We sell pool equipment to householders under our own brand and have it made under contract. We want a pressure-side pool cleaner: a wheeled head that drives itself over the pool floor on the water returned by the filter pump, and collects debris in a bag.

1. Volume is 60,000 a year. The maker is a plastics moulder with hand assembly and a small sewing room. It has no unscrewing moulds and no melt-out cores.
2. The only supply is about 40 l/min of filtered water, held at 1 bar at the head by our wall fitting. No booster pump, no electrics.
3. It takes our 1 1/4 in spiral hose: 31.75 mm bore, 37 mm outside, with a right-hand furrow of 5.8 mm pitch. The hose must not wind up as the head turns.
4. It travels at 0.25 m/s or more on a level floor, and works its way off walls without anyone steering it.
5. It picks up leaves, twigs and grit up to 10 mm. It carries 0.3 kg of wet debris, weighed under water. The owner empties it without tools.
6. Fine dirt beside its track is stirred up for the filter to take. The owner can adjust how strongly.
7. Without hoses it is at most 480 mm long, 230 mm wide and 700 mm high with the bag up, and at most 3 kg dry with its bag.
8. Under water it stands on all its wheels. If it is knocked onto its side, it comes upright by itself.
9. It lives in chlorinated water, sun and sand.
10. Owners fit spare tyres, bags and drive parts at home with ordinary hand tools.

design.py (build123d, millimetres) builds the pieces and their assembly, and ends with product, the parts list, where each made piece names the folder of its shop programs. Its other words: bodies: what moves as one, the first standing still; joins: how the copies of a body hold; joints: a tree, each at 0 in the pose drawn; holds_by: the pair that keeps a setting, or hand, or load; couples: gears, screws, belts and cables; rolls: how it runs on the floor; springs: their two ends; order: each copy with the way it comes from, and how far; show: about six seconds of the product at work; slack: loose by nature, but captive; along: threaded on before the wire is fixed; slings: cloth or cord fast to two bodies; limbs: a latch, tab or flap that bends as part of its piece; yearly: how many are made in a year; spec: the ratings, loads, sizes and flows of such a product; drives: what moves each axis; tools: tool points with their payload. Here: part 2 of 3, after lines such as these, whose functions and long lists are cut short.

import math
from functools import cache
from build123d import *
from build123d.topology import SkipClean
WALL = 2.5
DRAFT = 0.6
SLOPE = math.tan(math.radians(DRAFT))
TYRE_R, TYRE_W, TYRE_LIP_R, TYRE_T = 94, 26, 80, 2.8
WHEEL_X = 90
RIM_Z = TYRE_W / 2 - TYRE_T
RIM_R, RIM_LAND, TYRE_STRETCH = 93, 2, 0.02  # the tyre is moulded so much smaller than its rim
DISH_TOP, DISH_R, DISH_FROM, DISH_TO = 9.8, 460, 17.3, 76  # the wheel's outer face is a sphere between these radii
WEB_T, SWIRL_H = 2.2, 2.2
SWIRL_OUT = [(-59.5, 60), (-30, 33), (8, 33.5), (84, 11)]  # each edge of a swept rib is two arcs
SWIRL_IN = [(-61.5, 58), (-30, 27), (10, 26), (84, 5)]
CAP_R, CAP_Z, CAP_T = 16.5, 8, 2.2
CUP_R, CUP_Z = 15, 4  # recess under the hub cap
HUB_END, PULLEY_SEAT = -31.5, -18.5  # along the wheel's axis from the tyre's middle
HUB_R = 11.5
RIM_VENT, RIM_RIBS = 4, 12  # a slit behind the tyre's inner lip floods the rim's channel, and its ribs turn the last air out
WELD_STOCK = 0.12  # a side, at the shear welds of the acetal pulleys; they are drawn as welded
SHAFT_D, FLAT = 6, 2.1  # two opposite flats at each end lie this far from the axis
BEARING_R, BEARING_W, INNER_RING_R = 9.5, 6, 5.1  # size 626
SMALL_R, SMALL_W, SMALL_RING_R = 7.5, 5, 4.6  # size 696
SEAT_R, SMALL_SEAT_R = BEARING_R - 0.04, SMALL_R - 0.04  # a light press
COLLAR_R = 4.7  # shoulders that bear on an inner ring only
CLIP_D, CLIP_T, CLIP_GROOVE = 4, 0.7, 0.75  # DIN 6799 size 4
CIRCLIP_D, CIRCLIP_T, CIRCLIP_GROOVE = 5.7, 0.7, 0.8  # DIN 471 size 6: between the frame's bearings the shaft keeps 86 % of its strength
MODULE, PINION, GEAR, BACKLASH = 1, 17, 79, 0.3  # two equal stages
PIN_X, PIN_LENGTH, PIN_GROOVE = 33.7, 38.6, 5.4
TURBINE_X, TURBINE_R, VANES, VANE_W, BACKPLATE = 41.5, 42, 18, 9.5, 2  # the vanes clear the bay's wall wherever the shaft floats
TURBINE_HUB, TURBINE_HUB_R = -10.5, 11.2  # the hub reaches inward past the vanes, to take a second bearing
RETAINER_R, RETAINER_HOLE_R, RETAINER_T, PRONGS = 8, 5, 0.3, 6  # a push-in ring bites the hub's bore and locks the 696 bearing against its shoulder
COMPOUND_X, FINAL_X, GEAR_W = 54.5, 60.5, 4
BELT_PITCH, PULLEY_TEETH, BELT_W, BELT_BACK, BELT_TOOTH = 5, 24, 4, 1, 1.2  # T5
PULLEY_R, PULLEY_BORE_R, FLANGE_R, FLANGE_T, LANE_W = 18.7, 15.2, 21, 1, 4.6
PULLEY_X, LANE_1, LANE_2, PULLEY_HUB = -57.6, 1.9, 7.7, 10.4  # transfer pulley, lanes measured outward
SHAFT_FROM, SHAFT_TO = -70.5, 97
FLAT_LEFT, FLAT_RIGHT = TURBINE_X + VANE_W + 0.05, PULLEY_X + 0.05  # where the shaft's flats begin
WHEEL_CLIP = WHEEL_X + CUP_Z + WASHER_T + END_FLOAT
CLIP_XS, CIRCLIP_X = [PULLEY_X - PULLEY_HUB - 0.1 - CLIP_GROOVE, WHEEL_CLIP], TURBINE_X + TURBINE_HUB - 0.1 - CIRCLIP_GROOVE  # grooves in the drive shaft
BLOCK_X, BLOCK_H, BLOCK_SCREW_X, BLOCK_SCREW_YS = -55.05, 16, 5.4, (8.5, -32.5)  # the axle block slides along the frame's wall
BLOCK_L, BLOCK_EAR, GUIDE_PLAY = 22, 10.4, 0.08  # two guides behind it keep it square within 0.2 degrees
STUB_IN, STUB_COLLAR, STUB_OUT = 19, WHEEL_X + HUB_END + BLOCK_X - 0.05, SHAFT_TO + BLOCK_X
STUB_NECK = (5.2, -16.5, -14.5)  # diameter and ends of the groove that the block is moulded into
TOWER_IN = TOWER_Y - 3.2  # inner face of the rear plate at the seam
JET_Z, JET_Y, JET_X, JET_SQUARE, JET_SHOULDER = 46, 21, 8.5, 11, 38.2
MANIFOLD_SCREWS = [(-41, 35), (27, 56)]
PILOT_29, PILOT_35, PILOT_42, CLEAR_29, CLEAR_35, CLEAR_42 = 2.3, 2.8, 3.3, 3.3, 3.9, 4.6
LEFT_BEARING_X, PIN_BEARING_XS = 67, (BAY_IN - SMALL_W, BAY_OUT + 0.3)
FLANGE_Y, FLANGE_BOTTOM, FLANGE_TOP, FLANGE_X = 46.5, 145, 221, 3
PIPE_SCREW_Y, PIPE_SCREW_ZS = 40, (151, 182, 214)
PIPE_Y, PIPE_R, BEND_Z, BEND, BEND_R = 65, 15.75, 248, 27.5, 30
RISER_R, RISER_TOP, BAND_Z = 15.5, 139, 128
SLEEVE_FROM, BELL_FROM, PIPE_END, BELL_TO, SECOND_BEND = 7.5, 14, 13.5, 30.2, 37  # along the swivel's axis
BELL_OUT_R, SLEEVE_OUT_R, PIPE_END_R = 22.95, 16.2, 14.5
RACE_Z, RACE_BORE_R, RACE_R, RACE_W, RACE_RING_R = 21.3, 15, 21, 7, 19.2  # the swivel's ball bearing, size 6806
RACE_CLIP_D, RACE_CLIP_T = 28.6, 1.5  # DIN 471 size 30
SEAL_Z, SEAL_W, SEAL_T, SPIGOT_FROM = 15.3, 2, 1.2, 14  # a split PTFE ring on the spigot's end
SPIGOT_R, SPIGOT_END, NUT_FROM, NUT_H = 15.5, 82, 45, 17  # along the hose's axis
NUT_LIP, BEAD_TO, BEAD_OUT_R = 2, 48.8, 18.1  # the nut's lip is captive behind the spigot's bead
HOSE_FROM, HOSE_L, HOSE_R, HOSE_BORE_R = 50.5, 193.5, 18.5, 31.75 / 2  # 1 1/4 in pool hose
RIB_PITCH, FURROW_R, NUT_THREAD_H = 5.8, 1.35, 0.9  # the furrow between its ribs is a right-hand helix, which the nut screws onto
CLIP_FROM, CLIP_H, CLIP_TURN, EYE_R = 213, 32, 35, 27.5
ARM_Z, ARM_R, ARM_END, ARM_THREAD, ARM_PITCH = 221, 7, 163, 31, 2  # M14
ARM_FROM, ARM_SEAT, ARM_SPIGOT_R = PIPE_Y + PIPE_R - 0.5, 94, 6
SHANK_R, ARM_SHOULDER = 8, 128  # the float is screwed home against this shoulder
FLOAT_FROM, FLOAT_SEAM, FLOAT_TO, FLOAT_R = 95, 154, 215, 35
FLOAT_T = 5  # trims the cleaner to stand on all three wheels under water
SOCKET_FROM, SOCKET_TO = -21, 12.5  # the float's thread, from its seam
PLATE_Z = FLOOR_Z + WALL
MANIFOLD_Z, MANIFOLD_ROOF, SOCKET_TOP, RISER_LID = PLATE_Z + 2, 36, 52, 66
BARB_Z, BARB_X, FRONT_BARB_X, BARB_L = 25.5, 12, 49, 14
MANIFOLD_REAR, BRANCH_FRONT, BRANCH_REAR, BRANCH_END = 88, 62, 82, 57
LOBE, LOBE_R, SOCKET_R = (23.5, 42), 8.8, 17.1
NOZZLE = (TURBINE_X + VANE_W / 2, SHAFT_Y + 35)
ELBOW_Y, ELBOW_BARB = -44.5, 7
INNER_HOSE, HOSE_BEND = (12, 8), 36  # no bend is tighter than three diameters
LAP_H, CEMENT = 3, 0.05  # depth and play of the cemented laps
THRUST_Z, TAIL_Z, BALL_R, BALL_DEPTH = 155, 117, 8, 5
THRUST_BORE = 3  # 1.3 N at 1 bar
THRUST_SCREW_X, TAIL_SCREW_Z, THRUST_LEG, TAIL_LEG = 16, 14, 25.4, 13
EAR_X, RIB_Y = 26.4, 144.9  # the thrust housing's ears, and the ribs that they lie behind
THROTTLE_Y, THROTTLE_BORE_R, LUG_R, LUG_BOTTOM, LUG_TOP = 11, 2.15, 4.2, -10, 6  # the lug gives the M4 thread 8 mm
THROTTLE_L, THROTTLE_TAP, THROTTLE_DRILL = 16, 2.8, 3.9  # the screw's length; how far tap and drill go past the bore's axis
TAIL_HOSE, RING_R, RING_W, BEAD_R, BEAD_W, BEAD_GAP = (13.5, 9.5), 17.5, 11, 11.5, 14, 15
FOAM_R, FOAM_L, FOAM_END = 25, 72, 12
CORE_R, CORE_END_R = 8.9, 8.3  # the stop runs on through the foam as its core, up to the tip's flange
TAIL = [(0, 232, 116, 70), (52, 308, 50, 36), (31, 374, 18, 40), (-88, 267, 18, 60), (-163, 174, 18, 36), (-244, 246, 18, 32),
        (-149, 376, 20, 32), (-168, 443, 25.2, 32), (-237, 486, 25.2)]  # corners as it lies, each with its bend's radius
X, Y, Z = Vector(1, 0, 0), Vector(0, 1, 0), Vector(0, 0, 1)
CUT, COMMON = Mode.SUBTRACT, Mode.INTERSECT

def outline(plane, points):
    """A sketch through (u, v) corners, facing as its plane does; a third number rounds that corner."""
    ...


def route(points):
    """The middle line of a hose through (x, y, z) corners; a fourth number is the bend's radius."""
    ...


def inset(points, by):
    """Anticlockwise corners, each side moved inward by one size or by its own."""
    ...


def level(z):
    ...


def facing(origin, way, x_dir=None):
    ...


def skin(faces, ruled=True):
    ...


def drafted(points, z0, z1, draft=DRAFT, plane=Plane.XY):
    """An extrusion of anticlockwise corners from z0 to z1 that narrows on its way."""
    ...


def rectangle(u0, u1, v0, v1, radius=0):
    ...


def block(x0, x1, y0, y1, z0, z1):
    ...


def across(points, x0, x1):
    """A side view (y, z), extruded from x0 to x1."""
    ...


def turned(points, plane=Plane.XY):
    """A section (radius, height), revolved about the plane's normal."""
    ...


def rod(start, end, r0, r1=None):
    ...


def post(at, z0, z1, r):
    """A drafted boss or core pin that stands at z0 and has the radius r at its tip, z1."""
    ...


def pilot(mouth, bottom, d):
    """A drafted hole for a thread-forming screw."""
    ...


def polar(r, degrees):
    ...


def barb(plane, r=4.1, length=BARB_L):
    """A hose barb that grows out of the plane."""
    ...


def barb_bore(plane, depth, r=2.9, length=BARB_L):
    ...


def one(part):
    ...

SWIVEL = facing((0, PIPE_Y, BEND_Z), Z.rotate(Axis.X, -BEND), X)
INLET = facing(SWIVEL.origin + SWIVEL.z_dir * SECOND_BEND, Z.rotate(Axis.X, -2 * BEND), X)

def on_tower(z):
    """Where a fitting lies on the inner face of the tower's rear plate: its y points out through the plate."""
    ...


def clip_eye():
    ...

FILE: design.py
def make_tie_clip():
    bore, gap = HOSE_R - 0.35, 31
    with BuildPart() as clip:
        revolve(outline(Plane.XZ, [(bore + 0.15, 0), (bore + 2.9, 0), (bore + 3.1, CLIP_H / 2), (bore + 2.9, CLIP_H), (bore + 0.15, CLIP_H), (bore, CLIP_H / 2)]), Axis.Z)
        for end in (0, CLIP_H):
            add(drafted([(0, 0), polar(40, 90 - gap - 1), polar(40, 90 + gap + 1)], end + (end - CLIP_H / 2) * 0.05, CLIP_H / 2), mode=CUT)
        for end in (0, CLIP_H):
            for side in (-1, 1):  # ears that lead the hose in
                ear = [polar(r, 90 - side * a) for r, a in ((bore + 0.6, gap - 1), (bore + 18, gap + 3), (bore + 18, gap + 7), (bore + 0.6, gap + 7))]
                add(drafted(ear[::-side], CLIP_H / 2, end))
        lug = [(-bore - 1, CLIP_H / 2 - 9), (-bore - 1, CLIP_H / 2 + 9), (-EYE_R - 7, CLIP_H / 2 + 6, 6), (-EYE_R - 7, CLIP_H / 2 - 6, 6)]
        add(across(lug, -1.3, 1.3) & (drafted(rectangle(-1.25, 1.25, -50, 0), CLIP_H / 2, 0) + drafted(rectangle(-1.25, 1.25, -50, 0), CLIP_H / 2, CLIP_H)))
        add(clip_eye(), mode=CUT)
    return one(clip)


# ---------------------------------------------------------------- wheels: z points outward from the tyre's middle


def make_tyre():
    half, bore = TYRE_W / 2, RIM_R * (1 - TYRE_STRETCH)
    with BuildPart() as tyre:
        revolve(outline(Plane.XZ, [(TYRE_LIP_R, half, 0.8), (TYRE_R - 1.1, half - 0.5, 2.6), (TYRE_R + 0.15, 0, 50), (TYRE_R - 1.1, 0.5 - half, 2.6), (TYRE_LIP_R, -half, 0.8),
                                   (TYRE_LIP_R, -RIM_Z), (bore - 0.8, -RIM_Z, 0.9), (bore, -RIM_LAND), (bore, RIM_LAND), (bore - 0.8, RIM_Z, 0.9), (TYRE_LIP_R, RIM_Z)]), Axis.Z)
    return one(tyre)


def dish(up, r0=DISH_FROM, r1=DISH_TO):
    """Three points of the wheel's outer face, moved up by so much."""
    return [(r, DISH_TOP + up - DISH_R + math.sqrt(DISH_R**2 - r**2)) for r in (r0, (r0 + r1) / 2, r1)]


def dished(top, bottom, outer=(), inner=()):
    """A section between two dished arcs, closed through further corners at its outer and inner end."""
    line = lambda points: route([(p[0], 0, *p[1:]) for p in points]).edges()
    arcs = [Edge.make_three_point_arc(*[(r, 0, z) for r, z in arc]) for arc in (top, bottom)]
    return Face(Wire([*arcs, *line([top[2], *outer, bottom[2]]), *line([bottom[0], *inner, top[0]])]))


def cap_slots():
    return [turned([(13, 0), (16, 0), (16, CUP_Z - 2), (CUP_R, CUP_Z - 2), (CUP_R, CUP_Z), (CUP_R - 0.5, CUP_Z + 0.5), (13, CUP_Z + 0.5)]) & block(side * 5, side * 20, -4.6, 4.6, -1, 9) for side in (-1, 1)]


@cache
def wheel_disc():
    """Vented rim, dished web, three swept ribs and the cup for the hub cap."""
    rim = [(TYRE_LIP_R, RIM_Z - 0.3), (TYRE_LIP_R, RIM_Z), (RIM_R - 0.8, RIM_Z, 0.9), (RIM_R, RIM_LAND), (RIM_R, -RIM_LAND), (RIM_R - 0.8, -RIM_Z, 0.9), (RIM_R - 2.6, -RIM_Z),
           (RIM_R - 2.9, RIM_Z - WEB_T), (TYRE_LIP_R + 1.9, RIM_Z - WEB_T), (TYRE_LIP_R + 1.65, RIM_VENT - RIM_Z), (TYRE_LIP_R - 0.25, RIM_VENT - RIM_Z)]
    cup = [(CUP_R + 2.4, CUP_Z - 2), (0, CUP_Z - 2), (0, CUP_Z), (CUP_R, CUP_Z), (CUP_R + 0.05, CAP_Z), (CAP_R + 0.7, CAP_Z)]
    paddle = skin([outline(level(RIM_Z - WEB_T + 0.5), rectangle(TYRE_LIP_R + 0.8, RIM_R - 1.8, -0.75, 0.75)), outline(level(-RIM_Z), rectangle(TYRE_LIP_R + 1.2, RIM_R - 1.8, -0.55, 0.55))])
    with BuildSketch() as swirl:
        with BuildLine():
            for edge in (SWIRL_OUT, SWIRL_IN):
                first = ThreePointArc(*edge[:3])
                TangentArc(edge[2], edge[3], tangent=first % 1)
            Line(SWIRL_OUT[0], SWIRL_IN[0])
            Line(SWIRL_OUT[-1], SWIRL_IN[-1])
        make_face()
    with BuildPart() as ribs:
        with BuildSketch():
            with PolarLocations(0, 3):
                add(swirl.sketch)
        extrude(amount=15)
        revolve(dished(*[dish(up, r1=TYRE_LIP_R + 0.5) for up in (SWIRL_H, -1)]), Axis.Z, mode=COMMON)
    with BuildPart() as disc:
        revolve(dished(dish(0), dish(-WEB_T, CUP_R + 2.6, TYRE_LIP_R - 0.5), rim, cup), Axis.Z)
        add(ribs.part)
        with PolarLocations(0, RIM_RIBS, 180 / RIM_RIBS):
            add(paddle)
        add(cap_slots(), mode=CUT)
    return one(disc)


def hub_key(play=0.0):
    return block(-1.5 - play, 1.5 + play, HUB_R - 1, HUB_R + 0.9 + play, PULLEY_SEAT + 0.5, PULLEY_SEAT - 3 - play)


def make_right_wheel():
    inner_seat = HUB_END + BEARING_W
    with BuildPart() as wheel:
        add(wheel_disc())
        revolve(outline(Plane.XZ, [(0, CUP_Z - 1), (HUB_R + 1.1, CUP_Z - 1), (HUB_R + 0.9, PULLEY_SEAT), (HUB_R + 0.09, PULLEY_SEAT), (HUB_R - 0.085, HUB_END + 0.4), (HUB_R - 0.4, HUB_END), (0, HUB_END)]), Axis.Z)
        add(hub_key())
        revolve(outline(Plane.XZ, [(0, CUP_Z + 0.5), (SEAT_R + 1, CUP_Z + 0.5), (SEAT_R, CUP_Z - 0.5), (SEAT_R, CUP_Z - BEARING_W), (8.35, CUP_Z - BEARING_W), (8.6, inner_seat), (SEAT_R, inner_seat),
                                   (SEAT_R, HUB_END + 0.4), (SEAT_R + 0.8, HUB_END - 0.4), (0, HUB_END - 0.4)]), Axis.Z, mode=CUT)  # two bearing seats
    return one(wheel)


def d_bore(z0, z1, play=0.03):
    """A bore for the drive shaft, with its flats toward +y and -y."""
    return rod((0, 0, z0), (0, 0, z1), SHAFT_D / 2 + play) & block(-5, 5, -FLAT - play, FLAT + play, z0 - 1, z1 + 1)


LEFT_HUB_END = LEFT_BEARING_X + BEARING_W + 0.1 - WHEEL_X


def make_left_wheel():
    gusset = skin([outline(level(CUP_Z - 1.5), rectangle(5, 16.5, -0.9, 0.9)), outline(level(-9), rectangle(5, 7.5, -0.65, 0.65))])
    with BuildPart() as wheel:
        add(wheel_disc())
        revolve(outline(Plane.XZ, [(0, CUP_Z - 1), (6.2, CUP_Z - 1), (6, LEFT_HUB_END + 2), (COLLAR_R, LEFT_HUB_END + 2), (COLLAR_R, LEFT_HUB_END), (0, LEFT_HUB_END)]), Axis.Z)
        with PolarLocations(0, 6, 30):
            add(gusset)
        add([d_bore(LEFT_HUB_END - 1, CUP_Z + 1), rod((0, 0, LEFT_HUB_END - 0.1), (0, 0, LEFT_HUB_END + 0.5), 3.6, 3)], mode=CUT)
    return one(wheel)


def make_hub_cap():
    top, catch = CAP_Z + CAP_T, CUP_Z - 2.1
    leg = turned([(CUP_R - 1.4, CAP_Z + 0.5), (CUP_R - 0.1, CAP_Z + 0.5), (CUP_R - 0.1, catch), (CUP_R + 0.45, catch), (CUP_R + 0.45, catch - 0.4), (CUP_R - 0.4, catch - 2), (CUP_R - 1.25, catch - 2)])
    with BuildPart() as cap:
        revolve(outline(Plane.XZ, [(0, CAP_Z), (CAP_R, CAP_Z), (CAP_R - 0.1, top, 0.7), (8, top + 0.3), (7, top + 1.1, 1), (0, top + 1.1)]), Axis.Z)
        add(leg & drafted(rectangle(-20, 20, -4.2, 4.2), CAP_Z + 1, -2))  # two hooks
    return one(cap)


def pulley_teeth(z0, z1, draft=0.0):
    """T5, 24 teeth, with a groove on top."""
    step = 360 / PULLEY_TEETH
    ring = lambda less: [polar(r - less, 90 + k * step + a + less * math.copysign(3, a)) for k in range(PULLEY_TEETH)
                         for r, a in ((PULLEY_R, -4.6), (PULLEY_R - 1.3, -2.8), (PULLEY_R - 1.3, 2.8), (PULLEY_R, 4.6))]
    return skin([outline(level(z0), ring(-draft)), outline(level(z1), ring(draft))])


def make_wheel_pulley(welded=True):
    """The flange is on the wheel's side, so that the teeth slide into the belt."""
    hub, flange = HUB_R + 0.02, PULLEY_SEAT - FLANGE_T
    grip = hub - 0.09 - (0 if welded else WELD_STOCK)
    with BuildPart() as pulley:
        add(pulley_teeth(flange, HUB_END, 0.09))
        add(turned([(0, HUB_END), (PULLEY_R - 1, HUB_END), (FLANGE_R, HUB_END + 3.3), (FLANGE_R, PULLEY_SEAT), (0, PULLEY_SEAT)]), mode=COMMON)  # lead-in
        revolve(outline(Plane.XZ, [(0, flange), (FLANGE_R, flange), (FLANGE_R, PULLEY_SEAT), (0, PULLEY_SEAT)]), Axis.Z)
        revolve(outline(Plane.XZ, [(hub + 1.8, HUB_END + 2), (PULLEY_BORE_R, HUB_END + 2), (PULLEY_BORE_R + 0.2, PULLEY_SEAT + 1), (hub + 1.6, PULLEY_SEAT + 1)]), Axis.Z, mode=CUT)
        revolve(outline(Plane.XZ, [(0, HUB_END - 1), (grip, HUB_END - 1), (grip, HUB_END + 2), (hub - 0.04, HUB_END + 2.3), (hub + 0.09, PULLEY_SEAT + 0.1), (0, PULLEY_SEAT + 0.1)]), Axis.Z, mode=CUT)
        add(block(-1.6, 1.6, HUB_R - 1, HUB_R + 2.5, PULLEY_SEAT + 1, PULLEY_SEAT - 3.2), mode=CUT)
    return one(pulley)


# ---------------------------------------------------------------- drive: z runs along the axis


def gear_outline(teeth, z, turn=0):
    """Involute teeth, 20 degrees, with one tooth at the angle turn."""
    pitch = MODULE * teeth / 2
    base, tip, root = pitch * math.cos(math.radians(20)), pitch + MODULE, pitch - 1.25 * MODULE
    involute = lambda r: math.tan(a := math.acos(min(base / r, 1))) - a
    half = lambda r: math.degrees((math.pi * MODULE / 2 - BACKLASH / 2) / (2 * pitch) + involute(pitch) - involute(r))
    at = lambda r, a: Vector(*polar(r, a), z)
    foot, edges = max(base, root), []
    for k in range(teeth):
        mid, gap = turn + k * 360 / teeth, 180 / teeth
        for side in (-1, 1):
            edges.append(Edge.make_three_point_arc(*[at(r, mid + side * half(r)) for r in (foot, (foot + tip) / 2, tip)]))
            if foot > root:
                edges.append(Edge.make_line(at(root, mid + side * half(foot)), at(foot, mid + side * half(foot))))
        edges.append(Edge.make_line(at(tip, mid - half(tip)), at(tip, mid + half(tip))))
        edges.append(Edge.make_line(at(root, mid + half(foot)), at(root, mid + 2 * gap - half(foot))))
    return Face(Wire(edges))


def gear_dish(z0, z1, hub):
    return turned([(hub, z0), (MODULE * GEAR / 2 - 4, z0), (MODULE * GEAR / 2 - 3.9, z1), (hub - 0.1, z1)])


SLEEVE_R = 4.2
PINION_END = COMPOUND_X + GEAR_W + 0.5 - TURBINE_X


def groove(z, d, width, r=SHAFT_D / 2):
    """The corners of a groove in a shaft's section."""
    return [(r, z), (d / 2, z), (d / 2, z + width), (r, z + width)]


def vane(z, half):
    flank = lambda side: Edge.make_three_point_arc(*[Vector(x, y + side * half, z) for x, y in ((26.5, 0.4), (34.5, 1.8), (TURBINE_R + 0.6, -3.4))])
    back, face = flank(1), flank(-1)
    return Face(Wire([back, Edge.make_line(back @ 1, face @ 1), face, Edge.make_line(face @ 0, back @ 0)]))


def make_turbine():
    blade = skin([vane(VANE_W + 0.5, 0.9), vane(0, 0.68)]) & rod((0, 0, -1), (0, 0, VANE_W + 1), TURBINE_R - 0.5, TURBINE_R - 0.3)
    large_seat = [(SEAT_R + 0.8, TURBINE_HUB - 0.4), (SEAT_R, TURBINE_HUB + 0.4), (SEAT_R, TURBINE_HUB + BEARING_W), (8.3, TURBINE_HUB + BEARING_W)]
    small_seat = [(RETAINER_R, VANE_W - SMALL_W), (SMALL_SEAT_R, VANE_W - SMALL_W + 0.5), (SMALL_SEAT_R, VANE_W), (6.3, VANE_W), (6.2, VANE_W + 0.4)]
    with BuildPart() as turbine:
        revolve(outline(Plane.XZ, [(0, TURBINE_HUB), (TURBINE_HUB_R, TURBINE_HUB), (TURBINE_HUB_R + 0.2, VANE_W), (25.8, VANE_W), (25.95, 0), (27.45, 0), (27.6, VANE_W), (TURBINE_R, VANE_W), (TURBINE_R, VANE_W + BACKPLATE), (0, VANE_W + BACKPLATE)]), Axis.Z)
        with PolarLocations(0, VANES):
            add(blade)
        extrude(gear_outline(PINION, VANE_W + BACKPLATE, 180), PINION_END - VANE_W - BACKPLATE, dir=Z)
        revolve(outline(Plane.XZ, [(0, TURBINE_HUB - 0.4), *large_seat, *small_seat, (SLEEVE_R + 0.75, VANE_W + 0.4), (SLEEVE_R + 0.65, PINION_END + 1), (0, PINION_END + 1)]), Axis.Z, mode=CUT)
    return one(turbine)


def make_compound_gear():
    start, end, bore = PIN_X + PIN_GROOVE + CLIP_GROOVE + 0.1 - COMPOUND_X, PIN_BEARING_XS[1] - 0.15 - COMPOUND_X, SHAFT_D / 2 + 0.03  # a slip fit on the pin, under wheel and pinion
    with BuildPart() as gear:
        extrude(gear_outline(GEAR, 0, 180), GEAR_W, dir=Z)
        add(gear_dish(GEAR_W - 2, -1, 1), mode=CUT)
        extrude(gear_outline(PINION, GEAR_W), FINAL_X - COMPOUND_X + 0.3, dir=Z)
        add([rod((0, 0, GEAR_W - 1), (0, 0, start), COLLAR_R + 0.3, COLLAR_R), rod((0, 0, GEAR_W), (0, 0, end), COLLAR_R)])
        revolve(outline(Plane.XZ, [(0, start - 1), (bore + 0.16, start - 1), (bore, -0.2), (bore, end - 0.5), (bore + 1, end + 0.5), (0, end + 0.5)]), Axis.Z, mode=CUT)
    return one(gear)


def make_gear_pin():
    r = SHAFT_D / 2
    with BuildPart() as pin:
        revolve(outline(Plane.XZ, [(0, 0), (r - 0.4, 0), (r, 0.7), *groove(PIN_GROOVE, CLIP_D, CLIP_GROOVE), (r, PIN_LENGTH - 0.4), (r - 0.4, PIN_LENGTH), (0, PIN_LENGTH)]), Axis.Z)
    return one(pin)


def make_drive_gear():
    start, end = FLAT_LEFT + 0.05 - FINAL_X, LEFT_BEARING_X - 0.15 - FINAL_X  # it fills the room between the inner rings of two bearings
    with BuildPart() as gear:
        extrude(gear_outline(GEAR, 0), GEAR_W, dir=Z)
        add(gear_dish(2, GEAR_W + 1, 1), mode=CUT)
        revolve(outline(Plane.XZ, [(0, start), (SLEEVE_R - 0.07, start), (SLEEVE_R + 0.03, -1.2), (5.5, -1.2), (5.6, 1), (5.5, end - 1.2), (COLLAR_R, end - 1.2), (COLLAR_R, end), (0, end)]), Axis.Z)  # the sleeve runs through the turbine's pinion
        funnel = rod((0, 0, start - 0.1), (0, 0, start + 2), SHAFT_D / 2 + 0.3, FLAT)  # turns the gear onto the shaft's flats
        mouth = rod((0, 0, start - 1), (0, 0, start + 5), SHAFT_D / 2 + 0.093, SHAFT_D / 2 + 0.03) & drafted(rectangle(-5, 5, -FLAT - 0.093, FLAT + 0.093), start - 1, start + 5)
        add([d_bore(start - 1, end + 1), mouth, funnel], mode=CUT)
    return one(gear)


def make_transfer_pulley():
    middle, end = (LANE_1 + LANE_W, LANE_2), LANE_2 + LANE_W
    with BuildPart() as pulley:
        add([pulley_teeth(LANE_1, end), rod((0, 0, middle[0]), (0, 0, middle[1]), FLANGE_R)])
        add([rod((0, 0, 1), (0, 0, middle[0] - 0.4), PULLEY_BORE_R + 0.06, PULLEY_BORE_R), rod((0, 0, end + 1), (0, 0, middle[1] + 0.4), PULLEY_BORE_R + 0.06, PULLEY_BORE_R)], mode=CUT)
        add([post((0, 0), middle[0], 0, COLLAR_R + 0.2), post((0, 0), middle[0], PULLEY_HUB, COLLAR_R + 0.5)])
        add([d_bore(-1, end), rod((0, 0, -0.1), (0, 0, 0.5), 3.6, 3)], mode=CUT)
    return one(pulley)


def make_pulley_flange(welded=True):
    pilot_r, grip = PULLEY_BORE_R - 0.03, PULLEY_BORE_R + 0.04 + (0 if welded else WELD_STOCK)
    with BuildPart() as flange:
        revolve(outline(Plane.XZ, [(13.6, -FLANGE_T), (FLANGE_R, -FLANGE_T), (FLANGE_R, -0.15), (PULLEY_R, 0), (grip, 0), (grip, 1.3), (pilot_r, 1.5), (pilot_r, 2.2), (pilot_r - 0.4, 2.6), (13.7, 2.6)]), Axis.Z)
    return one(flange)


def make_drive_shaft():
    r = SHAFT_D / 2
    grooves = [*groove(CLIP_XS[0], CLIP_D, CLIP_GROOVE), *groove(CIRCLIP_X, CIRCLIP_D, CIRCLIP_GROOVE), *groove(CLIP_XS[1], CLIP_D, CLIP_GROOVE)]
    with BuildPart() as shaft:
        revolve(outline(Plane.XZ, [(0, SHAFT_FROM), (r - 0.4, SHAFT_FROM), (r, SHAFT_FROM + 0.4), *grooves, (r, SHAFT_TO - 0.4), (r - 0.4, SHAFT_TO), (0, SHAFT_TO)]), Axis.Z)
        add([block(-4, 4, side * FLAT, side * 4, *span) for side in (-1, 1) for span in ((SHAFT_FROM - 1, FLAT_RIGHT), (FLAT_LEFT, SHAFT_TO + 1))], mode=CUT)
    return one(shaft)


STUB_GROOVE = WHEEL_CLIP + BLOCK_X


def make_stub_axle():
    r, (neck, neck_from, neck_to) = SHAFT_D / 2, STUB_NECK
    with BuildPart() as stub:
        revolve(outline(Plane.XZ, [(0, -STUB_IN), (r - 0.4, -STUB_IN), (r, 0.7 - STUB_IN), *groove(neck_from, neck, neck_to - neck_from), (r, 0), (COLLAR_R, 0, 0.3), (COLLAR_R, STUB_COLLAR, 0.3), (r, STUB_COLLAR),
                                   *groove(STUB_GROOVE, CLIP_D, CLIP_GROOVE), (r, STUB_OUT - 0.4), (r - 0.4, STUB_OUT), (0, STUB_OUT)]), Axis.Z)
    return one(stub)


def stub_in_block():
    return facing((0, 0, 0), -X).location * make_stub_axle()


def make_axle_block():
    """Moulded over its stub, along which x runs inward; the front block lies upside down."""
    near, far, cover = *BLOCK_SCREW_YS, SHAFT_D / 2 + 3.2
    edge = [(0, far - 5.5, 4.5), (BLOCK_EAR, far - 5.5, 3), (BLOCK_EAR, far + 6, 3), (BLOCK_L, -8, 4), (BLOCK_L, cover, 3), (BLOCK_EAR, cover, 1.5), (BLOCK_EAR, near + 5.5, 4.5), (0, near + 5.5, 4.5)]
    with BuildPart() as axle_block:
        for side in (-1, 1):
            top = side * BLOCK_H / 2
            add(drafted(edge, 0, top))
            add(drafted([(2.2, far + 5.6, 0.8), (8, far + 5.6, 0.8), (19.6, -8, 0.8), (19.6, -cover, 0.6), (2.2, -cover, 0.8)], top * 1.01, side * 1.2, 1), mode=CUT)
            add(drafted(rectangle(2.2, 17.5, -3.6, 3.2, 0.8), top * 1.01, side * cover, 1), mode=CUT)
        for side in (-1, 1):  # slots, to tension the belt
            add([drafted(rectangle(BLOCK_SCREW_X - 2.4, BLOCK_SCREW_X + 2.4, y - 3.3, y + 3.3, 2.3), side * (BLOCK_H / 2 + 0.1), 0) for y in BLOCK_SCREW_YS], mode=CUT)
        add(stub_in_block(), mode=CUT)
    return one(axle_block)


def make_belt(span):
    """A T5 belt round two pulleys, one at the origin and one span along x."""
    step, tooth = 360 / PULLEY_TEETH, [(-1.25, 0.2), (-0.8, -BELT_TOOTH), (0.8, -BELT_TOOTH), (1.25, 0.2)]
    land = PULLEY_R + 0.02
    places = [Location((x, side * land, 0), 90 - 90 * side) for x in range(BELT_PITCH, span, BELT_PITCH) for side in (-1, 1)]
    places += [Location((x, 0, 0), turn + k * step) * Location((0, land - 0.05, 0)) for x, turn in ((0, 0), (span, 180)) for k in range(PULLEY_TEETH // 2 + 1)]
    with BuildPart() as belt:
        with BuildSketch():
            with Locations((span / 2, 0)):
                SlotCenterToCenter(span, 2 * (land + BELT_BACK))
                SlotCenterToCenter(span, 2 * land, mode=CUT)
            with Locations(places):
                Polygon(*tooth, align=None)
        extrude(amount=BELT_W / 2, both=True)
    return one(belt)


# ---------------------------------------------------------------- water path


def make_feed_riser():
    foot, bead = MANIFOLD_ROOF + 0.2, SOCKET_R - 0.1
    with BuildPart() as riser:
        revolve(outline(Plane.XZ, [(13.5, foot), (bead - 0.8, foot + 0.2), (bead, foot + 1.5), (bead, foot + 4.4), (RISER_R, foot + 4.5), (RISER_R, foot + 7.3), (bead, foot + 7.4), (bead, foot + 11), (RISER_R, foot + 13),
                                   (RISER_R, RISER_TOP - 0.7), (RISER_R - 0.5, RISER_TOP - 0.2), (13.5 - (RISER_TOP - foot) * SLOPE, RISER_TOP)]), Axis.Z)
    return one(riser)


def mitre(a, b, corner):
    """All that lies before the plane that halves a bend from the way a to the way b."""
    return Solid.make_box(400, 400, 400, facing(corner, -(a + b), X)).translate(-(X + facing(corner, -(a + b), X).y_dir) * 200)


def bend_cores(long, way, corner, mouth, r):
    """A bend's bore as two cores that draw opposite ways: the long leg's, which leaves along way, and an oval one through the slanted mouth."""
    before, lean = mitre(-way, mouth.z_dir, corner), abs(way.dot(mouth.z_dir))
    slanted = rod(corner - mouth.z_dir * 8, mouth.origin + mouth.z_dir * 25, r) - before
    oval = skin([Face(Wire.make_ellipse(r - 0.3 - depth * 0.04, r * lean - 0.3 - depth * 0.04, facing(mouth.origin + way * depth, way, X))) for depth in (-12, 40)])
    outside = Solid.make_box(80, 80, 60, facing(mouth.from_local_coords((-40, -40, 0)), mouth.z_dir, X))
    return long & (before + slanted), oval & (slanted + outside)


def feed_pipe_cores():
    """The three cores that hollow the feed pipe: from below, from above, and into the float arm's socket."""
    lower = turned([(0, BAND_Z - 1), (RISER_R + 1.6, BAND_Z - 1), (RISER_R + 0.14, BAND_Z + 0.6), (RISER_R + 0.03, RISER_TOP), (13.8, RISER_TOP), (12.6, BEND_Z - 4), (11.2, BEND_Z + 32), (0, BEND_Z + 32)], facing((0, PIPE_Y, 0), Z))
    return *bend_cores(lower, -Z, SWIVEL.origin, SWIVEL.offset(PIPE_END), 12.7), rod((0, ARM_SEAT + 1, ARM_Z), (0, ARM_FROM, ARM_Z), ARM_SPIGOT_R + 0.19, ARM_SPIGOT_R + 0.03)

def make_feed_pipe():
    centre = route([(0, PIPE_Y, BAND_Z + 2), (*SWIVEL.origin, BEND_R), SWIVEL.from_local_coords((0, 0, SLEEVE_FROM))])
    with BuildPart() as pipe:
        sweep(Face(Wire.make_circle(PIPE_R, facing(centre @ 0, Z))), centre)
        add(turned([(0, BAND_Z), (PIPE_R + 2.2, BAND_Z), (PIPE_R + 2.2, RISER_TOP + 0.5), (PIPE_R - 0.5, RISER_TOP + 3), (0, RISER_TOP + 3)], facing((0, PIPE_Y, 0), Z)))
        add(turned([(0, SLEEVE_FROM), (PIPE_END_R, SLEEVE_FROM), (PIPE_END_R, PIPE_END - 0.4), (PIPE_END_R - 0.4, PIPE_END), (0, PIPE_END)], SWIVEL))  # the end that the swivel's keeper is cemented on
        # strip with three screw bosses
        add(across([(PIPE_SCREW_Y - 5, FLANGE_BOTTOM, 2), (PIPE_Y - 14.5, FLANGE_BOTTOM), (PIPE_Y - 14.5, FLANGE_TOP), (PIPE_SCREW_Y - 5, FLANGE_TOP, 2)], 0, WALL))
        add([rod((1, PIPE_SCREW_Y, z), (11.5, PIPE_SCREW_Y, z), 3.8, 3.6) for z in PIPE_SCREW_ZS])
        add([pilot((-1, PIPE_SCREW_Y, z), (11.5, PIPE_SCREW_Y, z), PILOT_35) for z in PIPE_SCREW_ZS], mode=CUT)
        add(turned([(0, PIPE_Y + 13.6), (SHANK_R + 1.2, PIPE_Y + 13.6), (SHANK_R + 0.35, PIPE_Y + 19), (SHANK_R + 0.25, ARM_SEAT), (0, ARM_SEAT)], facing((0, 0, ARM_Z), Y)))  # socket for the float arm
        add(list(feed_pipe_cores()), mode=CUT)
    return one(pipe)


def arm_cores():
    return rod((0, 0, ARM_FROM - 1), (0, 0, ARM_SEAT - 1), 2.9, 2.7), rod((0, 0, ARM_END + 1), (0, 0, ARM_END - ARM_THREAD - 5), 3.8, 3.35)


def make_float_arm():
    start = ARM_END - ARM_THREAD
    with BuildPart() as arm:
        revolve(outline(Plane.XZ, [(0, ARM_FROM + 0.3), (ARM_SPIGOT_R - 0.4, ARM_FROM + 0.3), (ARM_SPIGOT_R, ARM_FROM + 0.7), (ARM_SPIGOT_R + 0.14, ARM_SEAT), (SHANK_R, ARM_SEAT + 0.15), (SHANK_R, ARM_SHOULDER - 0.05),
                                   (5.6, ARM_SHOULDER + 0.1), (5.6, start - 1.4), (ARM_R, start), (ARM_R, ARM_END - 1.4), (5.6, ARM_END), (0, ARM_END)]), Axis.Z)
        add([drafted(rectangle(-4, 4, z, z + 6, 0.8), side * (SHANK_R + 1), side * 1.2, 1, Plane.YZ) for z in (ARM_SEAT + 1.5 + 8 * k for k in range(4)) for side in (-1, 1)], mode=CUT)
        add(list(arm_cores()), mode=CUT)
    return one(arm)


def make_swivel_keeper():
    """Cemented down to the pipe's shoulder; its rim bears on the bearing's outer ring, and the seal runs in its bore."""
    socket, bore, rim, floor = PIPE_END_R + CEMENT, RACE_BORE_R + 0.07, RACE_R - CEMENT, RACE_Z - RACE_CLIP_T - 0.5
    inside = [(RACE_RING_R + 0.4, RACE_Z), (RACE_RING_R + 0.35, floor), (bore + 0.5, floor), (bore, floor - 0.6), (bore - 0.08, PIPE_END), (socket - 0.02, PIPE_END), (socket + 0.05, SLEEVE_FROM + 0.4), (socket + 0.4, SLEEVE_FROM)]
    skirt = [(16.9, BELL_FROM + 0.2), (16.95, floor - 2), (19.15, floor - 2), (19.2, BELL_FROM + 0.2), (rim + 0.1, BELL_FROM + 0.2), (rim + 0.02, RACE_Z - 0.3), (rim - 0.3, RACE_Z)]
    with BuildPart() as keeper:
        revolve(outline(Plane.XZ, [*inside, (SLEEVE_OUT_R - 0.5, SLEEVE_FROM), (SLEEVE_OUT_R - 0.1, SLEEVE_FROM + 0.4), (SLEEVE_OUT_R, BELL_FROM - 0.6), *skirt]), Axis.Z)
    return one(keeper)


def make_swivel_cup():
    """Stands still; the water's thrust on the spigot comes to its lip through the balls."""
    shoulder, hole = RACE_Z + RACE_W, SPIGOT_R + 0.4
    inside = [(hole, BELL_TO), (hole + 0.05, shoulder + 0.4), (RACE_RING_R + 0.3, shoulder + 0.4), (RACE_RING_R + 0.4, shoulder), (RACE_R - 0.04, shoulder), (RACE_R + 0.12, BELL_FROM + 0.4)]
    with BuildPart() as cup:
        revolve(outline(Plane.XZ, [(RACE_R + 0.45, BELL_FROM), (BELL_OUT_R, BELL_FROM, 0.8), (BELL_OUT_R - 0.22, BELL_TO, 2), *inside]), Axis.Z)
    return one(cup)


SPIGOT_MOUTH = Plane(INLET.location.inverse() * facing(SWIVEL.offset(SPIGOT_FROM).origin, -SWIVEL.z_dir, X).location)  # as the spigot sees it: its z runs along the hose


def spigot_cores():
    return bend_cores(turned([(0, -30), (11, -30), (11.9, 4), (13.3, SPIGOT_END + 1), (0, SPIGOT_END + 1)]), Z, Vector(), SPIGOT_MOUTH, 12.2)


def make_inlet_spigot():
    shoulder, land, seat, bead = RACE_Z + RACE_W + 0.05, RACE_BORE_R - 0.2, HOSE_BORE_R + 0.175, NUT_FROM + NUT_LIP
    journal = [(0, SPIGOT_FROM), (land - 0.4, SPIGOT_FROM), (land, SPIGOT_FROM + 0.4), *groove(SEAL_Z - 0.05, 2 * (RACE_BORE_R - SEAL_T) - 0.1, SEAL_W + 0.1, land),
               *groove(RACE_Z - RACE_CLIP_T - 0.1, RACE_CLIP_D, RACE_CLIP_T + 0.1, land)[:3], (RACE_BORE_R - 0.02, RACE_Z), (RACE_BORE_R - 0.02, shoulder), (0, shoulder)]
    barbs = [point for z in (HOSE_FROM + 5.5, SPIGOT_END - 7) for point in ((seat, z - 0.1), (seat + 0.45, z), (seat + 0.45, z + 1), (seat, z + 4))]  # the first lies under the nut
    centre = route([SPIGOT_MOUTH.offset(SPIGOT_FROM - shoulder).origin, (0, 0, 0, BEND_R), (0, 0, bead)])
    with BuildPart() as spigot:
        sweep(Face(Wire.make_circle(SPIGOT_R, SPIGOT_MOUTH.offset(SPIGOT_FROM - shoulder))), centre)
        add(turned([(r, SPIGOT_FROM - z) for r, z in journal], SPIGOT_MOUTH))
        revolve(outline(Plane.XZ, [(0, bead), (SPIGOT_R, bead), (BEAD_OUT_R, bead + 0.15), (BEAD_OUT_R, BEAD_TO - 0.06), (seat, BEAD_TO + 0.06), *barbs, (seat - 1, SPIGOT_END), (0, SPIGOT_END)]), Axis.Z)
        add(list(spigot_cores()), mode=CUT)
    return one(spigot)


def coil(radius, cord, turns):
    """A round cord, wound at the hose's pitch from +x on."""
    return Solid.sweep(Face(Wire.make_circle(cord, Plane.XZ.shift_origin((radius, 0, 0)))), Edge.make_helix(RIB_PITCH, turns * RIB_PITCH, radius), is_frenet=True)


def make_hose_nut():
    """Its thread draws the hose against the ring and presses it on the barb."""
    grip, lip, cord = HOSE_R - 0.1, SPIGOT_R + 0.4, FURROW_R - 0.15
    thread = Pos(0, 0, HOSE_FROM - NUT_FROM + RIB_PITCH / 4) * Rot(0, 0, 90) * coil(grip + cord - NUT_THREAD_H, cord, 1.4)  # round and shallow, to strip off its core
    flute = drafted(rectangle(21, 24, -2, 2), -1, NUT_H + 1)
    with BuildPart() as nut:
        revolve(outline(Plane.XZ, [(lip, 0), (22.3, 0, 1), (22.5, NUT_H, 0.5), (grip + 0.7, NUT_H), (grip + 0.08, NUT_H - 0.6), (grip - 0.08, NUT_LIP + 0.15), (lip + 0.05, NUT_LIP)]), Axis.Z)
        add(thread)
        with PolarLocations(0, 16, 180 / 16):
            add(flute, mode=CUT)
    return one(nut)


def make_feed_hose():
    furrow = coil(HOSE_R + 0.05, FURROW_R, 1)
    with BuildPart() as hose:
        Cylinder(HOSE_R, HOSE_L, rotation=(0, 0, 90), align=(Align.CENTER, Align.CENTER, Align.MIN))
        Hole(HOSE_BORE_R)
        with Locations([(0, 0, k * RIB_PITCH) for k in range(-1, math.ceil(HOSE_L / RIB_PITCH) + 1)]):
            add(furrow, mode=CUT)
    return one(hose)


def float_skin(side, wall):
    """Half of the egg, so far inside its outer skin; z runs rearward from the seam."""
    length, points = (FLOAT_TO - FLOAT_SEAM if side > 0 else FLOAT_SEAM - FLOAT_FROM + 1) - wall, []
    for degrees in range(0, 91, 15):
        r, z = polar(1, degrees)
        points.append(Vector((FLOAT_R - wall) * r ** (0.86 if side > 0 else 0.95) * (degrees < 90), 0, side * length * z**0.97))
    curve = Edge.make_spline(points, [Vector(-0.03, 0, side), -X])
    return Solid.revolve(Face(Wire([curve, Edge.make_line(points[-1], (0, 0, 0)), Edge.make_line((0, 0, 0), points[0])])), 360, Axis.Z)


def float_socket(tapped=True):
    """The blind socket for the arm: with its M14 thread, or as the mould's pin leaves it."""
    mouth, shoulder, core = FLOAT_FROM - FLOAT_SEAM, ARM_SHOULDER - FLOAT_SEAM, ARM_R - ARM_PITCH / 2
    thread = [(ARM_R, SOCKET_FROM), (ARM_R, SOCKET_TO), (core, SOCKET_TO), (core, SOCKET_TO + 3.5), (core - 0.3, SOCKET_TO + 3.7)] if tapped else [(core - 0.02, SOCKET_FROM)]
    lead = [(SHANK_R + 2.2, mouth - 2), (SHANK_R + 0.5, mouth + 2.5), (SHANK_R + 0.15, shoulder), (ARM_R + 0.16, shoulder), (ARM_R + 0.1, SOCKET_FROM)]
    return turned([(0, mouth - 2), *lead, *thread, (core - 0.35, SOCKET_TO + 7.5), (0, SOCKET_TO + 7.5)])


def make_float_front(tapped=True):
    with BuildPart() as half:
        add(float_skin(-1, 0))
        socket = post((0, 0), -70, SOCKET_TO + 9.5, ARM_R + 3)  # closed socket for the arm
        add(float_skin(-1, FLOAT_T) - socket, mode=CUT)
        add(socket & block(-20, 20, -20, 20, -4, 30))
        add(turned([(FLOAT_R - 1, 0), (FLOAT_R + 0.6, 0), (FLOAT_R + 0.58, -1.6), (FLOAT_R - 1, -3)]))
        add(turned([(FLOAT_R - 3.45, 0.5), (FLOAT_R - 1.55, 0.5), (FLOAT_R - 1.6, -LAP_H - 0.3), (FLOAT_R - 3.4, -LAP_H - 0.3)]), mode=CUT)  # groove for the cement
        add(float_socket(tapped), mode=CUT)
    return one(half)


def make_float_rear():
    with BuildPart() as half:
        add(float_skin(1, 0))
        add(float_skin(1, FLOAT_T), mode=CUT)
        add(turned([(FLOAT_R - 1, 0), (FLOAT_R + 0.6, 0), (FLOAT_R + 0.58, 1.6), (FLOAT_R - 1, 3)]))
        add(turned([(FLOAT_R - 3.45 + CEMENT, 0), (FLOAT_R - 2.4, 0.5), (FLOAT_R - 1.55 - CEMENT, 0), (FLOAT_R - 1.6 - CEMENT, -LAP_H), (FLOAT_R - 3.4 + CEMENT, -LAP_H)]))  # tongue
    return one(half)


def dumbbell(wall, z0, z1, draft=DRAFT):
    """The chamber behind the throat that feeds two jets, so far inside its outer skin at z0."""
    r = LOBE_R + 0.3 - wall
    lobes = [rod((side * LOBE[0], LOBE[1], z0), (side * LOBE[0], LOBE[1], z1), r, r - (z1 - z0) * math.tan(math.radians(draft))) for side in (-1, 1)]
    return [*lobes, drafted(rectangle(-LOBE[0], LOBE[0], JET_SHOULDER - 0.3 + wall, 47.9 - wall), z0, z1, draft)]


def chambers(wall, z0, z1, draft=DRAFT):
    """Feed chamber, rear outlets, turbine branch and the way forward, so far inside their outer skin at z0."""
    r = SOCKET_R + 3 - wall
    boxes = [rectangle(-19.5, 19.5, PIPE_Y, MANIFOLD_REAR, 3), rectangle(0, BRANCH_END, BRANCH_FRONT, BRANCH_REAR, 3.5), rectangle(-12.5, 12.5, 40, 58)]
    return [rod((0, PIPE_Y, z0), (0, PIPE_Y, z1), r, r - (z1 - z0) * math.tan(math.radians(draft))), *[drafted(inset(box, wall), z0, z1, draft) for box in boxes]]


MANIFOLD_BARBS = [facing((-BARB_X, MANIFOLD_REAR, BARB_Z), Y), facing((BARB_X, MANIFOLD_REAR, BARB_Z), Y), facing((FRONT_BARB_X, BRANCH_FRONT, BARB_Z), -Y)]
JET_SPIGOT_R, NOZZLE_SPIGOT_R = 4.2, 5


def jet_sockets():
    return [rod((x, JET_SHOULDER - 2, JET_Z), (x, JET_SHOULDER + 3.2, JET_Z), JET_SPIGOT_R + 0.05, JET_SPIGOT_R + 0.02) for x in (-JET_X, JET_X)]


def make_manifold():
    under = MANIFOLD_ROOF - WALL
    (right_x, right_y), (left_x, left_y) = MANIFOLD_SCREWS
    with BuildPart() as manifold:
        add([*dumbbell(0, MANIFOLD_Z, RISER_LID), *chambers(0, MANIFOLD_Z, MANIFOLD_ROOF), rod((0, PIPE_Y, under), (0, PIPE_Y, SOCKET_TOP), SOCKET_R + 2.7, SOCKET_R + 2.35)])
        extrude(outline(level(under), [(right_x - 4.5, right_y - 4.5, 4), (-LOBE[0], right_y), (-LOBE[0], right_y + 11), (right_x - 4.5, right_y + 4.5, 4)]), WALL)
        extrude(outline(level(under), [(left_x - 4.2, left_y - 4.2, 3.5), (left_x + 4.2, left_y - 4.2, 3.5), (left_x + 4.2, BRANCH_FRONT + 1), (left_x - 4.2, BRANCH_FRONT + 1)]), WALL)
        add([barb(plane) for plane in MANIFOLD_BARBS])
        add([*dumbbell(WALL, MANIFOLD_Z - 1, RISER_LID + 1), *chambers(WALL, MANIFOLD_Z - 1, under)], mode=CUT)
        add(turned([(0, under - 1), (13.8, under - 1), (13.8, MANIFOLD_ROOF), (SOCKET_R - 0.03, MANIFOLD_ROOF), (SOCKET_R + 0.15, SOCKET_TOP - 1.5), (SOCKET_R + 0.65, SOCKET_TOP), (SOCKET_R + 0.85, RISER_LID + 1), (0, RISER_LID + 1)], facing((0, PIPE_Y, 0), Z)), mode=CUT)
        add([*[barb_bore(plane, 3.2) for plane in MANIFOLD_BARBS], *jet_sockets(), rod((*NOZZLE, under - 1), (*NOZZLE, MANIFOLD_ROOF + 1), NOZZLE_SPIGOT_R + 0.03)], mode=CUT)
        add([rod((*at, under - 1), (*at, MANIFOLD_ROOF + 1), CLEAR_35 / 2) for at in MANIFOLD_SCREWS], mode=CUT)
    return one(manifold)


def make_manifold_floor():
    with BuildPart() as floor:
        add([*dumbbell(0, PLATE_Z, MANIFOLD_Z), *chambers(0, PLATE_Z, MANIFOLD_Z)])
        add([*dumbbell(WALL + CEMENT, MANIFOLD_Z, MANIFOLD_Z + LAP_H), *chambers(WALL + CEMENT, MANIFOLD_Z, MANIFOLD_Z + LAP_H)])  # the lap that is cemented
        add([*dumbbell(WALL + 2, MANIFOLD_Z + 0.5, MANIFOLD_Z + 5, -DRAFT)[:2], *chambers(WALL + 2, MANIFOLD_Z + 0.5, MANIFOLD_Z + 5, -DRAFT)], mode=CUT)
    return one(floor)


def make_manifold_lid():
    lap = WALL + (RISER_LID - MANIFOLD_Z + LAP_H) * SLOPE + CEMENT
    with BuildPart() as lid:
        add([*dumbbell(0, RISER_LID, RISER_LID + 2), *dumbbell(lap, RISER_LID - LAP_H, RISER_LID, -DRAFT)])
        add(dumbbell(lap + 2, RISER_LID - LAP_H - 1, RISER_LID - 0.5)[:2], mode=CUT)
    return one(lid)


def jet_cores():
    return rod((0, JET_Y - 2.6, 0), (0, JET_SHOULDER + 4, 0), 2.7, 2.95), rod((0, JET_Y, 0), (0, JET_Y, 13), 1.55, 1.68)


def make_vacuum_jet():
    half = JET_SQUARE / 2 - 0.15
    square = [(-half, 0.1 - half, 1), (0, -half), (half, 0.1 - half, 1), (half, half - 0.1, 1), (0, half), (-half, half - 0.1, 1)]
    with BuildPart() as jet:
        add(turned([(0, JET_Y - 4.8), (4.65, JET_Y - 4.8, 3), (4.85, JET_Y + 8), (JET_SPIGOT_R + 0.02, JET_SHOULDER), (JET_SPIGOT_R - 0.02, JET_SHOULDER + 2.3), (JET_SPIGOT_R - 0.4, JET_SHOULDER + 2.7), (0, JET_SHOULDER + 2.7)], facing((0, 0, 0), Y)))
        add(drafted(square, JET_SHOULDER, JET_Y + 7, plane=facing((0, 0, 0), Y, X)))  # fills the window and keys the jet upright
        add(rod((0, JET_Y, 0), (0, JET_Y, 12), 3.9, 2.8))
        add(list(jet_cores()), mode=CUT)
    return one(jet)


ELBOW_OUT = facing((ELBOW_BARB, ELBOW_Y, 0), X)


def elbow_cores():
    return (turned([(0, -0.5), (JET_SPIGOT_R + 0.05, -0.5), (JET_SPIGOT_R + 0.02, 3), (3.3, 3), (3.2, 11), (0, 11)], facing((0, -JET_SHOULDER, 0), -Y)), barb_bore(ELBOW_OUT, ELBOW_BARB))


def make_jet_elbow():
    with BuildPart() as elbow:
        add(turned([(0, 0), (6.2, 0), (6.2, 13.3, 3), (0, 13.3)], facing((0, -JET_SHOULDER, 0), -Y)))
        add([rod((0, ELBOW_Y, 0), ELBOW_OUT.origin, 5), barb(ELBOW_OUT)])
        add(list(elbow_cores()), mode=CUT)
    return one(elbow)


def make_turbine_nozzle():
    with BuildPart() as nozzle:
        revolve(outline(Plane.XZ, [(3.6, -WALL), (NOZZLE_SPIGOT_R - 0.4, -WALL), (NOZZLE_SPIGOT_R, 0.4 - WALL), (NOZZLE_SPIGOT_R, 0), (6.5, 0), (6.4, 1.5), (5.4, 3), (3.2, 28), (2, 28)]), Axis.Z)
    return one(nozzle)


THRUST_OUT, TAIL_IN, TAIL_OUT = facing((0, -THRUST_LEG, -8), -Z), facing((0, -TAIL_LEG, -17), -Z), facing((0, THROTTLE_Y + 5, 0), Y)
THRUST_RING = (10, 2.5, -BALL_DEPTH - 6.4)  # O-ring: bore, cord, place
TAIL_BARB_L = 19


def thrust_cores():
    floor = THRUST_RING[2] - THRUST_RING[1] / 2 + 0.2
    cup = turned([(0, 1), (BALL_R + 0.4, 1), (BALL_R + 0.25, floor + 3), (7.45, floor + 2), (7.45, floor), (3.8, floor), (3.6, -THRUST_LEG - 3), (0, -THRUST_LEG - 3)], facing((0, 0, 0), Y))
    pockets = [drafted(rectangle(side * x - half, side * x + half, -2, 2, 0.7), 1, -10, 1, facing((0, 0, 0), Y, X)) for x, half in ((11.1, 1.1), (22.2, 2.3)) for side in (-1, 1)]
    return [cup, *pockets, *[pilot((x, 1, 0), (x, -14, 0), PILOT_35) for x in (-THRUST_SCREW_X, THRUST_SCREW_X)]], barb_bore(THRUST_OUT, 8)


def make_thrust_housing():
    with BuildPart() as housing:
        add(turned([(0, 0), (BALL_R + 2.4, 0), (BALL_R + 2.4, -13, 2), (5.9, -16.5), (5.9, -THRUST_LEG - 5.4, 3), (0, -THRUST_LEG - 5.4)], facing((0, 0, 0), Y)))
        for side in (-1, 1):  # ears
            ear = lambda x, back: outline(Plane.YZ.offset(side * x), rectangle(-12.5 + x * SLOPE, back, -4.1 + x * SLOPE, 4.1 - x * SLOPE))
            add(skin([ear(0, 0), ear(THRUST_SCREW_X + 3.5, 0), ear(EAR_X, -1.2)]))
        add([rod((0, -THRUST_LEG, 0), THRUST_OUT.origin, 5), barb(THRUST_OUT)])
        add([*thrust_cores()[0], thrust_cores()[1]], mode=CUT)
    return one(housing)


def make_thrust_jet():
    with BuildPart() as jet:
        Sphere(BALL_R)
        add(rod((0, 0, 0), (0, 0, 31), 4.6, 4.3))
        revolve(outline(Plane.XZ, [(0, -9), (3.1, -9), (2.95, 1), (2.6, 6), (2.35, 26), (THRUST_BORE / 2 + 0.05, 29), (THRUST_BORE / 2, 32), (0, 32)]), Axis.Z, mode=CUT)
    return one(jet)


def tail_fitting_cores():
    end = THROTTLE_Y + 5 + TAIL_BARB_L + 0.5
    bore = [(0, -TAIL_LEG - 2.6), (THROTTLE_BORE_R - 0.28, -TAIL_LEG - 2.6), (THROTTLE_BORE_R + 0.04, THROTTLE_Y + 4), (3.2, THROTTLE_Y + 6), (3.4, end), (0, end)]  # narrow enough for the screw to shut
    return [turned(bore, facing((0, 0, 0), Y)), *[pilot((0, 1, z), (0, -8, z), PILOT_29) for z in (-TAIL_SCREW_Z, TAIL_SCREW_Z)]], barb_bore(TAIL_IN, 17)


def lug_core():
    """The mould's pin in the lug, which the drill then follows."""
    return pilot((0, THROTTLE_Y, LUG_BOTTOM - 1), (0, THROTTLE_Y, -THROTTLE_BORE_R - 1), 2.9)


def make_tail_fitting(tapped=True):
    outward = facing((0, 0, 0), Y, X)
    with BuildPart() as fitting:
        add(turned([(0, -TAIL_LEG - 5), (5.4, -TAIL_LEG - 5, 2.5), (5.4, THROTTLE_Y + 4.9), (0, THROTTLE_Y + 5.2)], outward))
        add(turned([(0, LUG_BOTTOM - 0.1), (LUG_R, LUG_BOTTOM + 0.07), (LUG_R, LUG_TOP - 0.2, 1), (0, LUG_TOP)], facing((0, THROTTLE_Y, 0), Z)))
        plate = Solid.extrude(outline(outward, [(0, -TAIL_SCREW_Z - 10, 4), (11, 0, 8), (0, TAIL_SCREW_Z + 10, 4), (-11, 0, 8)]), -Y * 3)
        add(plate & Solid.extrude(outline(level(-25), [(0, 0), (-12, -0.15), (-12, -2.3), (0, -2.45), (12, -2.3), (12, -0.15)]), Z * 50))
        add([rod((0, 0, z), (0, -9, z), 3.4) for z in (-TAIL_SCREW_Z, TAIL_SCREW_Z)])
        add([rod((0, -TAIL_LEG, 0), TAIL_IN.origin, 4.9), barb(TAIL_IN), barb(TAIL_OUT, 4.85, TAIL_BARB_L)])
        add([*tail_fitting_cores()[0], tail_fitting_cores()[1], lug_core()], mode=CUT)
        if tapped:  # M4 for the throttle screw, right across the bore
            add(turned([(0, -12), (2, -12), (2, THROTTLE_TAP), (1.65, THROTTLE_TAP), (1.65, THROTTLE_DRILL), (0, THROTTLE_DRILL + 1)], facing((0, THROTTLE_Y, 0), Z)), mode=CUT)
    return one(fitting)


def at_barb(place, plane, z):
    return (place * Location(plane.from_local_coords((0, 0, z)))).position


def thrust_hose_path():
    barb_at = lambda z: at_barb(on_tower(THRUST_Z), THRUST_OUT, z)
    return [barb_at(0.5), (*barb_at(24.5), HOSE_BEND), (BARB_X, 131.5, 100, HOSE_BEND), (BARB_X, 143, BARB_Z, HOSE_BEND), (BARB_X, MANIFOLD_REAR + 0.5, BARB_Z)]


def tail_feed_path():
    barb_at = lambda z: at_barb(on_tower(TAIL_Z), TAIL_IN, z)
    return [barb_at(0.5), (*barb_at(50), HOSE_BEND), (-BARB_X, 120, BARB_Z, HOSE_BEND), (-BARB_X, MANIFOLD_REAR + 0.5, BARB_Z)]


def jet_hose_path():
    return [(FRONT_BARB_X, BRANCH_FRONT - 0.5, BARB_Z), (FRONT_BARB_X, 38, BARB_Z, HOSE_BEND), (55, 8, 29, HOSE_BEND), (55, ELBOW_Y, JET_Z, HOSE_BEND), (ELBOW_BARB + 0.5, ELBOW_Y, JET_Z)]


def tail_path():
    start = lambda z: at_barb(on_tower(TAIL_Z), TAIL_OUT, z)
    return [start(0.5), (*start(TAIL[0][1] - TOWER_IN - THROTTLE_Y - 5), TAIL[0][3]), *TAIL[1:]]


def make_hose(points, size):
    centre = route(points)
    mouth = facing(centre @ 0, centre % 0)
    with BuildPart() as hose:
        sweep(Face(Wire.make_circle(size[0] / 2, mouth), [Wire.make_circle(size[1] / 2, mouth)]), centre)
    return one(hose)


def make_hose_tie(hose_d, width):
    r = hose_d / 2 - 0.08
    with BuildPart() as tie:
        Cylinder(r + 1.1, width)
        with Locations((r + 2, 0, 0)):
            Box(3.4, 4.4, width + 1.4)
        Hole(r)
    return one(tie)


# ---------------------------------------------------------------- sweep tail


def on_tail(straight, share):
    a, b = (Vector(*tuple(p)[:3]) for p in tail_path()[straight:straight + 2])
    return facing(a + (b - a) * share, b - a)


def make_wear_ring():
    bore, half, hub = TAIL_HOSE[0] / 2 + 0.3, RING_W / 2, BEAD_GAP - BEAD_W / 2 - 0.3
    side = [(bore + 0.15, hub), (8.8, hub), (9, half - 1.5), (RING_R - 7, half - 1.5), (RING_R - 5.5, half, 1), (RING_R - 0.5, half, 3.4)]
    with BuildPart() as ring:
        revolve(outline(Plane.XZ, [(bore, 0), *side, (RING_R, 0), *[(r, -z, *rest) for r, z, *rest in side[::-1]]]), Axis.Z)
    return one(ring)


def make_scrubber_stop():
    bore, length = TAIL_HOSE[0] / 2 - 0.3, FOAM_L - FOAM_END
    with BuildPart() as stop:
        revolve(outline(Plane.XZ, [(bore, 0), (bore + 0.6, length), (CORE_END_R, length), (CORE_R, 0), (CORE_R + 0.1, -3.5), (RING_R - 2.4, -3.2), (RING_R - 2.3, 0), (RING_R, 0), (RING_R - 0.2, -5.5, 2), (bore + 0.3, -6)]), Axis.Z)
    return one(stop)


def make_tail_collar():
    bore = TAIL_HOSE[0] / 2 - 0.3
    with BuildPart() as collar:
        revolve(outline(Plane.XZ, [(bore + 0.4, -BEAD_W / 2), (BEAD_R - 1.2, -BEAD_W / 2, 2.2), (BEAD_R + 0.2, 0, 12), (BEAD_R - 1.2, BEAD_W / 2, 2.2), (bore + 0.4, BEAD_W / 2), (bore + 0.06, BEAD_W / 2 - 1), (bore, 0), (bore + 0.06, 1 - BEAD_W / 2)]), Axis.Z)
    return one(collar)


def make_scrubber():
    half, mouth = FOAM_L / 2, TAIL_HOSE[0] / 2
    bore = [(mouth + 0.2, half), (mouth, half - FOAM_END + 3), (CORE_END_R, half - FOAM_END + 2.6), (CORE_END_R + 0.03, half - FOAM_END), (CORE_R + 0.03, -half)]  # glued on its core
    with BuildPart() as scrubber:
        revolve(outline(Plane.XZ, [(FOAM_R - 0.7, -half, 5), (FOAM_R, 0), (FOAM_R - 0.7, half, 5), *bore]), Axis.Z)
    return one(scrubber)


def tip_bore():
    return turned([(0, -10.5), (3.2, -10.5), (3, -1.5), (1.54, 0), (1.5, 2.8), (0, 2.8)])


def make_tail_tip():
    stem = TAIL_HOSE[1] / 2 + 0.15
    barbs = [point for z in (-6.8, -3.2) for point in ((stem + 0.4, z), (stem, z + 0.2))]
    with BuildPart() as tip:
        revolve(outline(Plane.XZ, [(0, -10.2), (stem - 0.45, -10), *barbs, (stem, 0), (CORE_END_R - 0.1, 0.1), (CORE_END_R - 0.1, 2), (0, 2.3)]), Axis.Z)
        add(tip_bore(), mode=CUT)
    return one(tip)


# ---------------------------------------------------------------- standard parts


def make_tapping_screw(d, length):
    head_r, head_h = 0.95 * d, 0.83 * d
    with BuildPart() as screw:
        revolve(outline(Plane.XZ, [(0, -length), (0.1 * d, -length), (d / 2, 0.8 * d - length), (d / 2, 0), (head_r, 0), (head_r, head_h, 0.45 * d), (0, head_h)]), Axis.Z)
        with Locations((0, 0, head_h)):
            for turn in (0, 90):
                Box(d, 0.22 * d, 0.9 * d, rotation=(0, 0, turn), mode=CUT)
    return one(screw)


def make_throttle_screw():  # ISO 4762 M4
    with BuildPart() as screw:
        revolve(outline(Plane.XZ, [(0, -THROTTLE_L), (2, -THROTTLE_L), (2, 0), (3.5, 0), (3.5, 4, 0.4), (0, 4)]), Axis.Z)
        with BuildSketch(level(4)):
            RegularPolygon(1.5, 6, major_radius=False)
        extrude(amount=-2, mode=CUT)
    return one(screw)


def make_ring(bore, outside, width):
    with BuildPart() as ring:
        Cylinder(outside, width, align=(Align.CENTER, Align.CENTER, Align.MIN))
        Hole(bore)
    return one(ring)


def make_e_clip():
    with BuildPart() as clip:
        with BuildSketch():
            Circle(4.5)
            Circle(CLIP_D / 2, mode=CUT)
            Polygon((0, -1.67), (3, -1.67), (5, -2.6), (5, 2.6), (3, 1.67), (0, 1.67), align=None, mode=CUT)
        extrude(amount=CLIP_T)
    return one(clip)
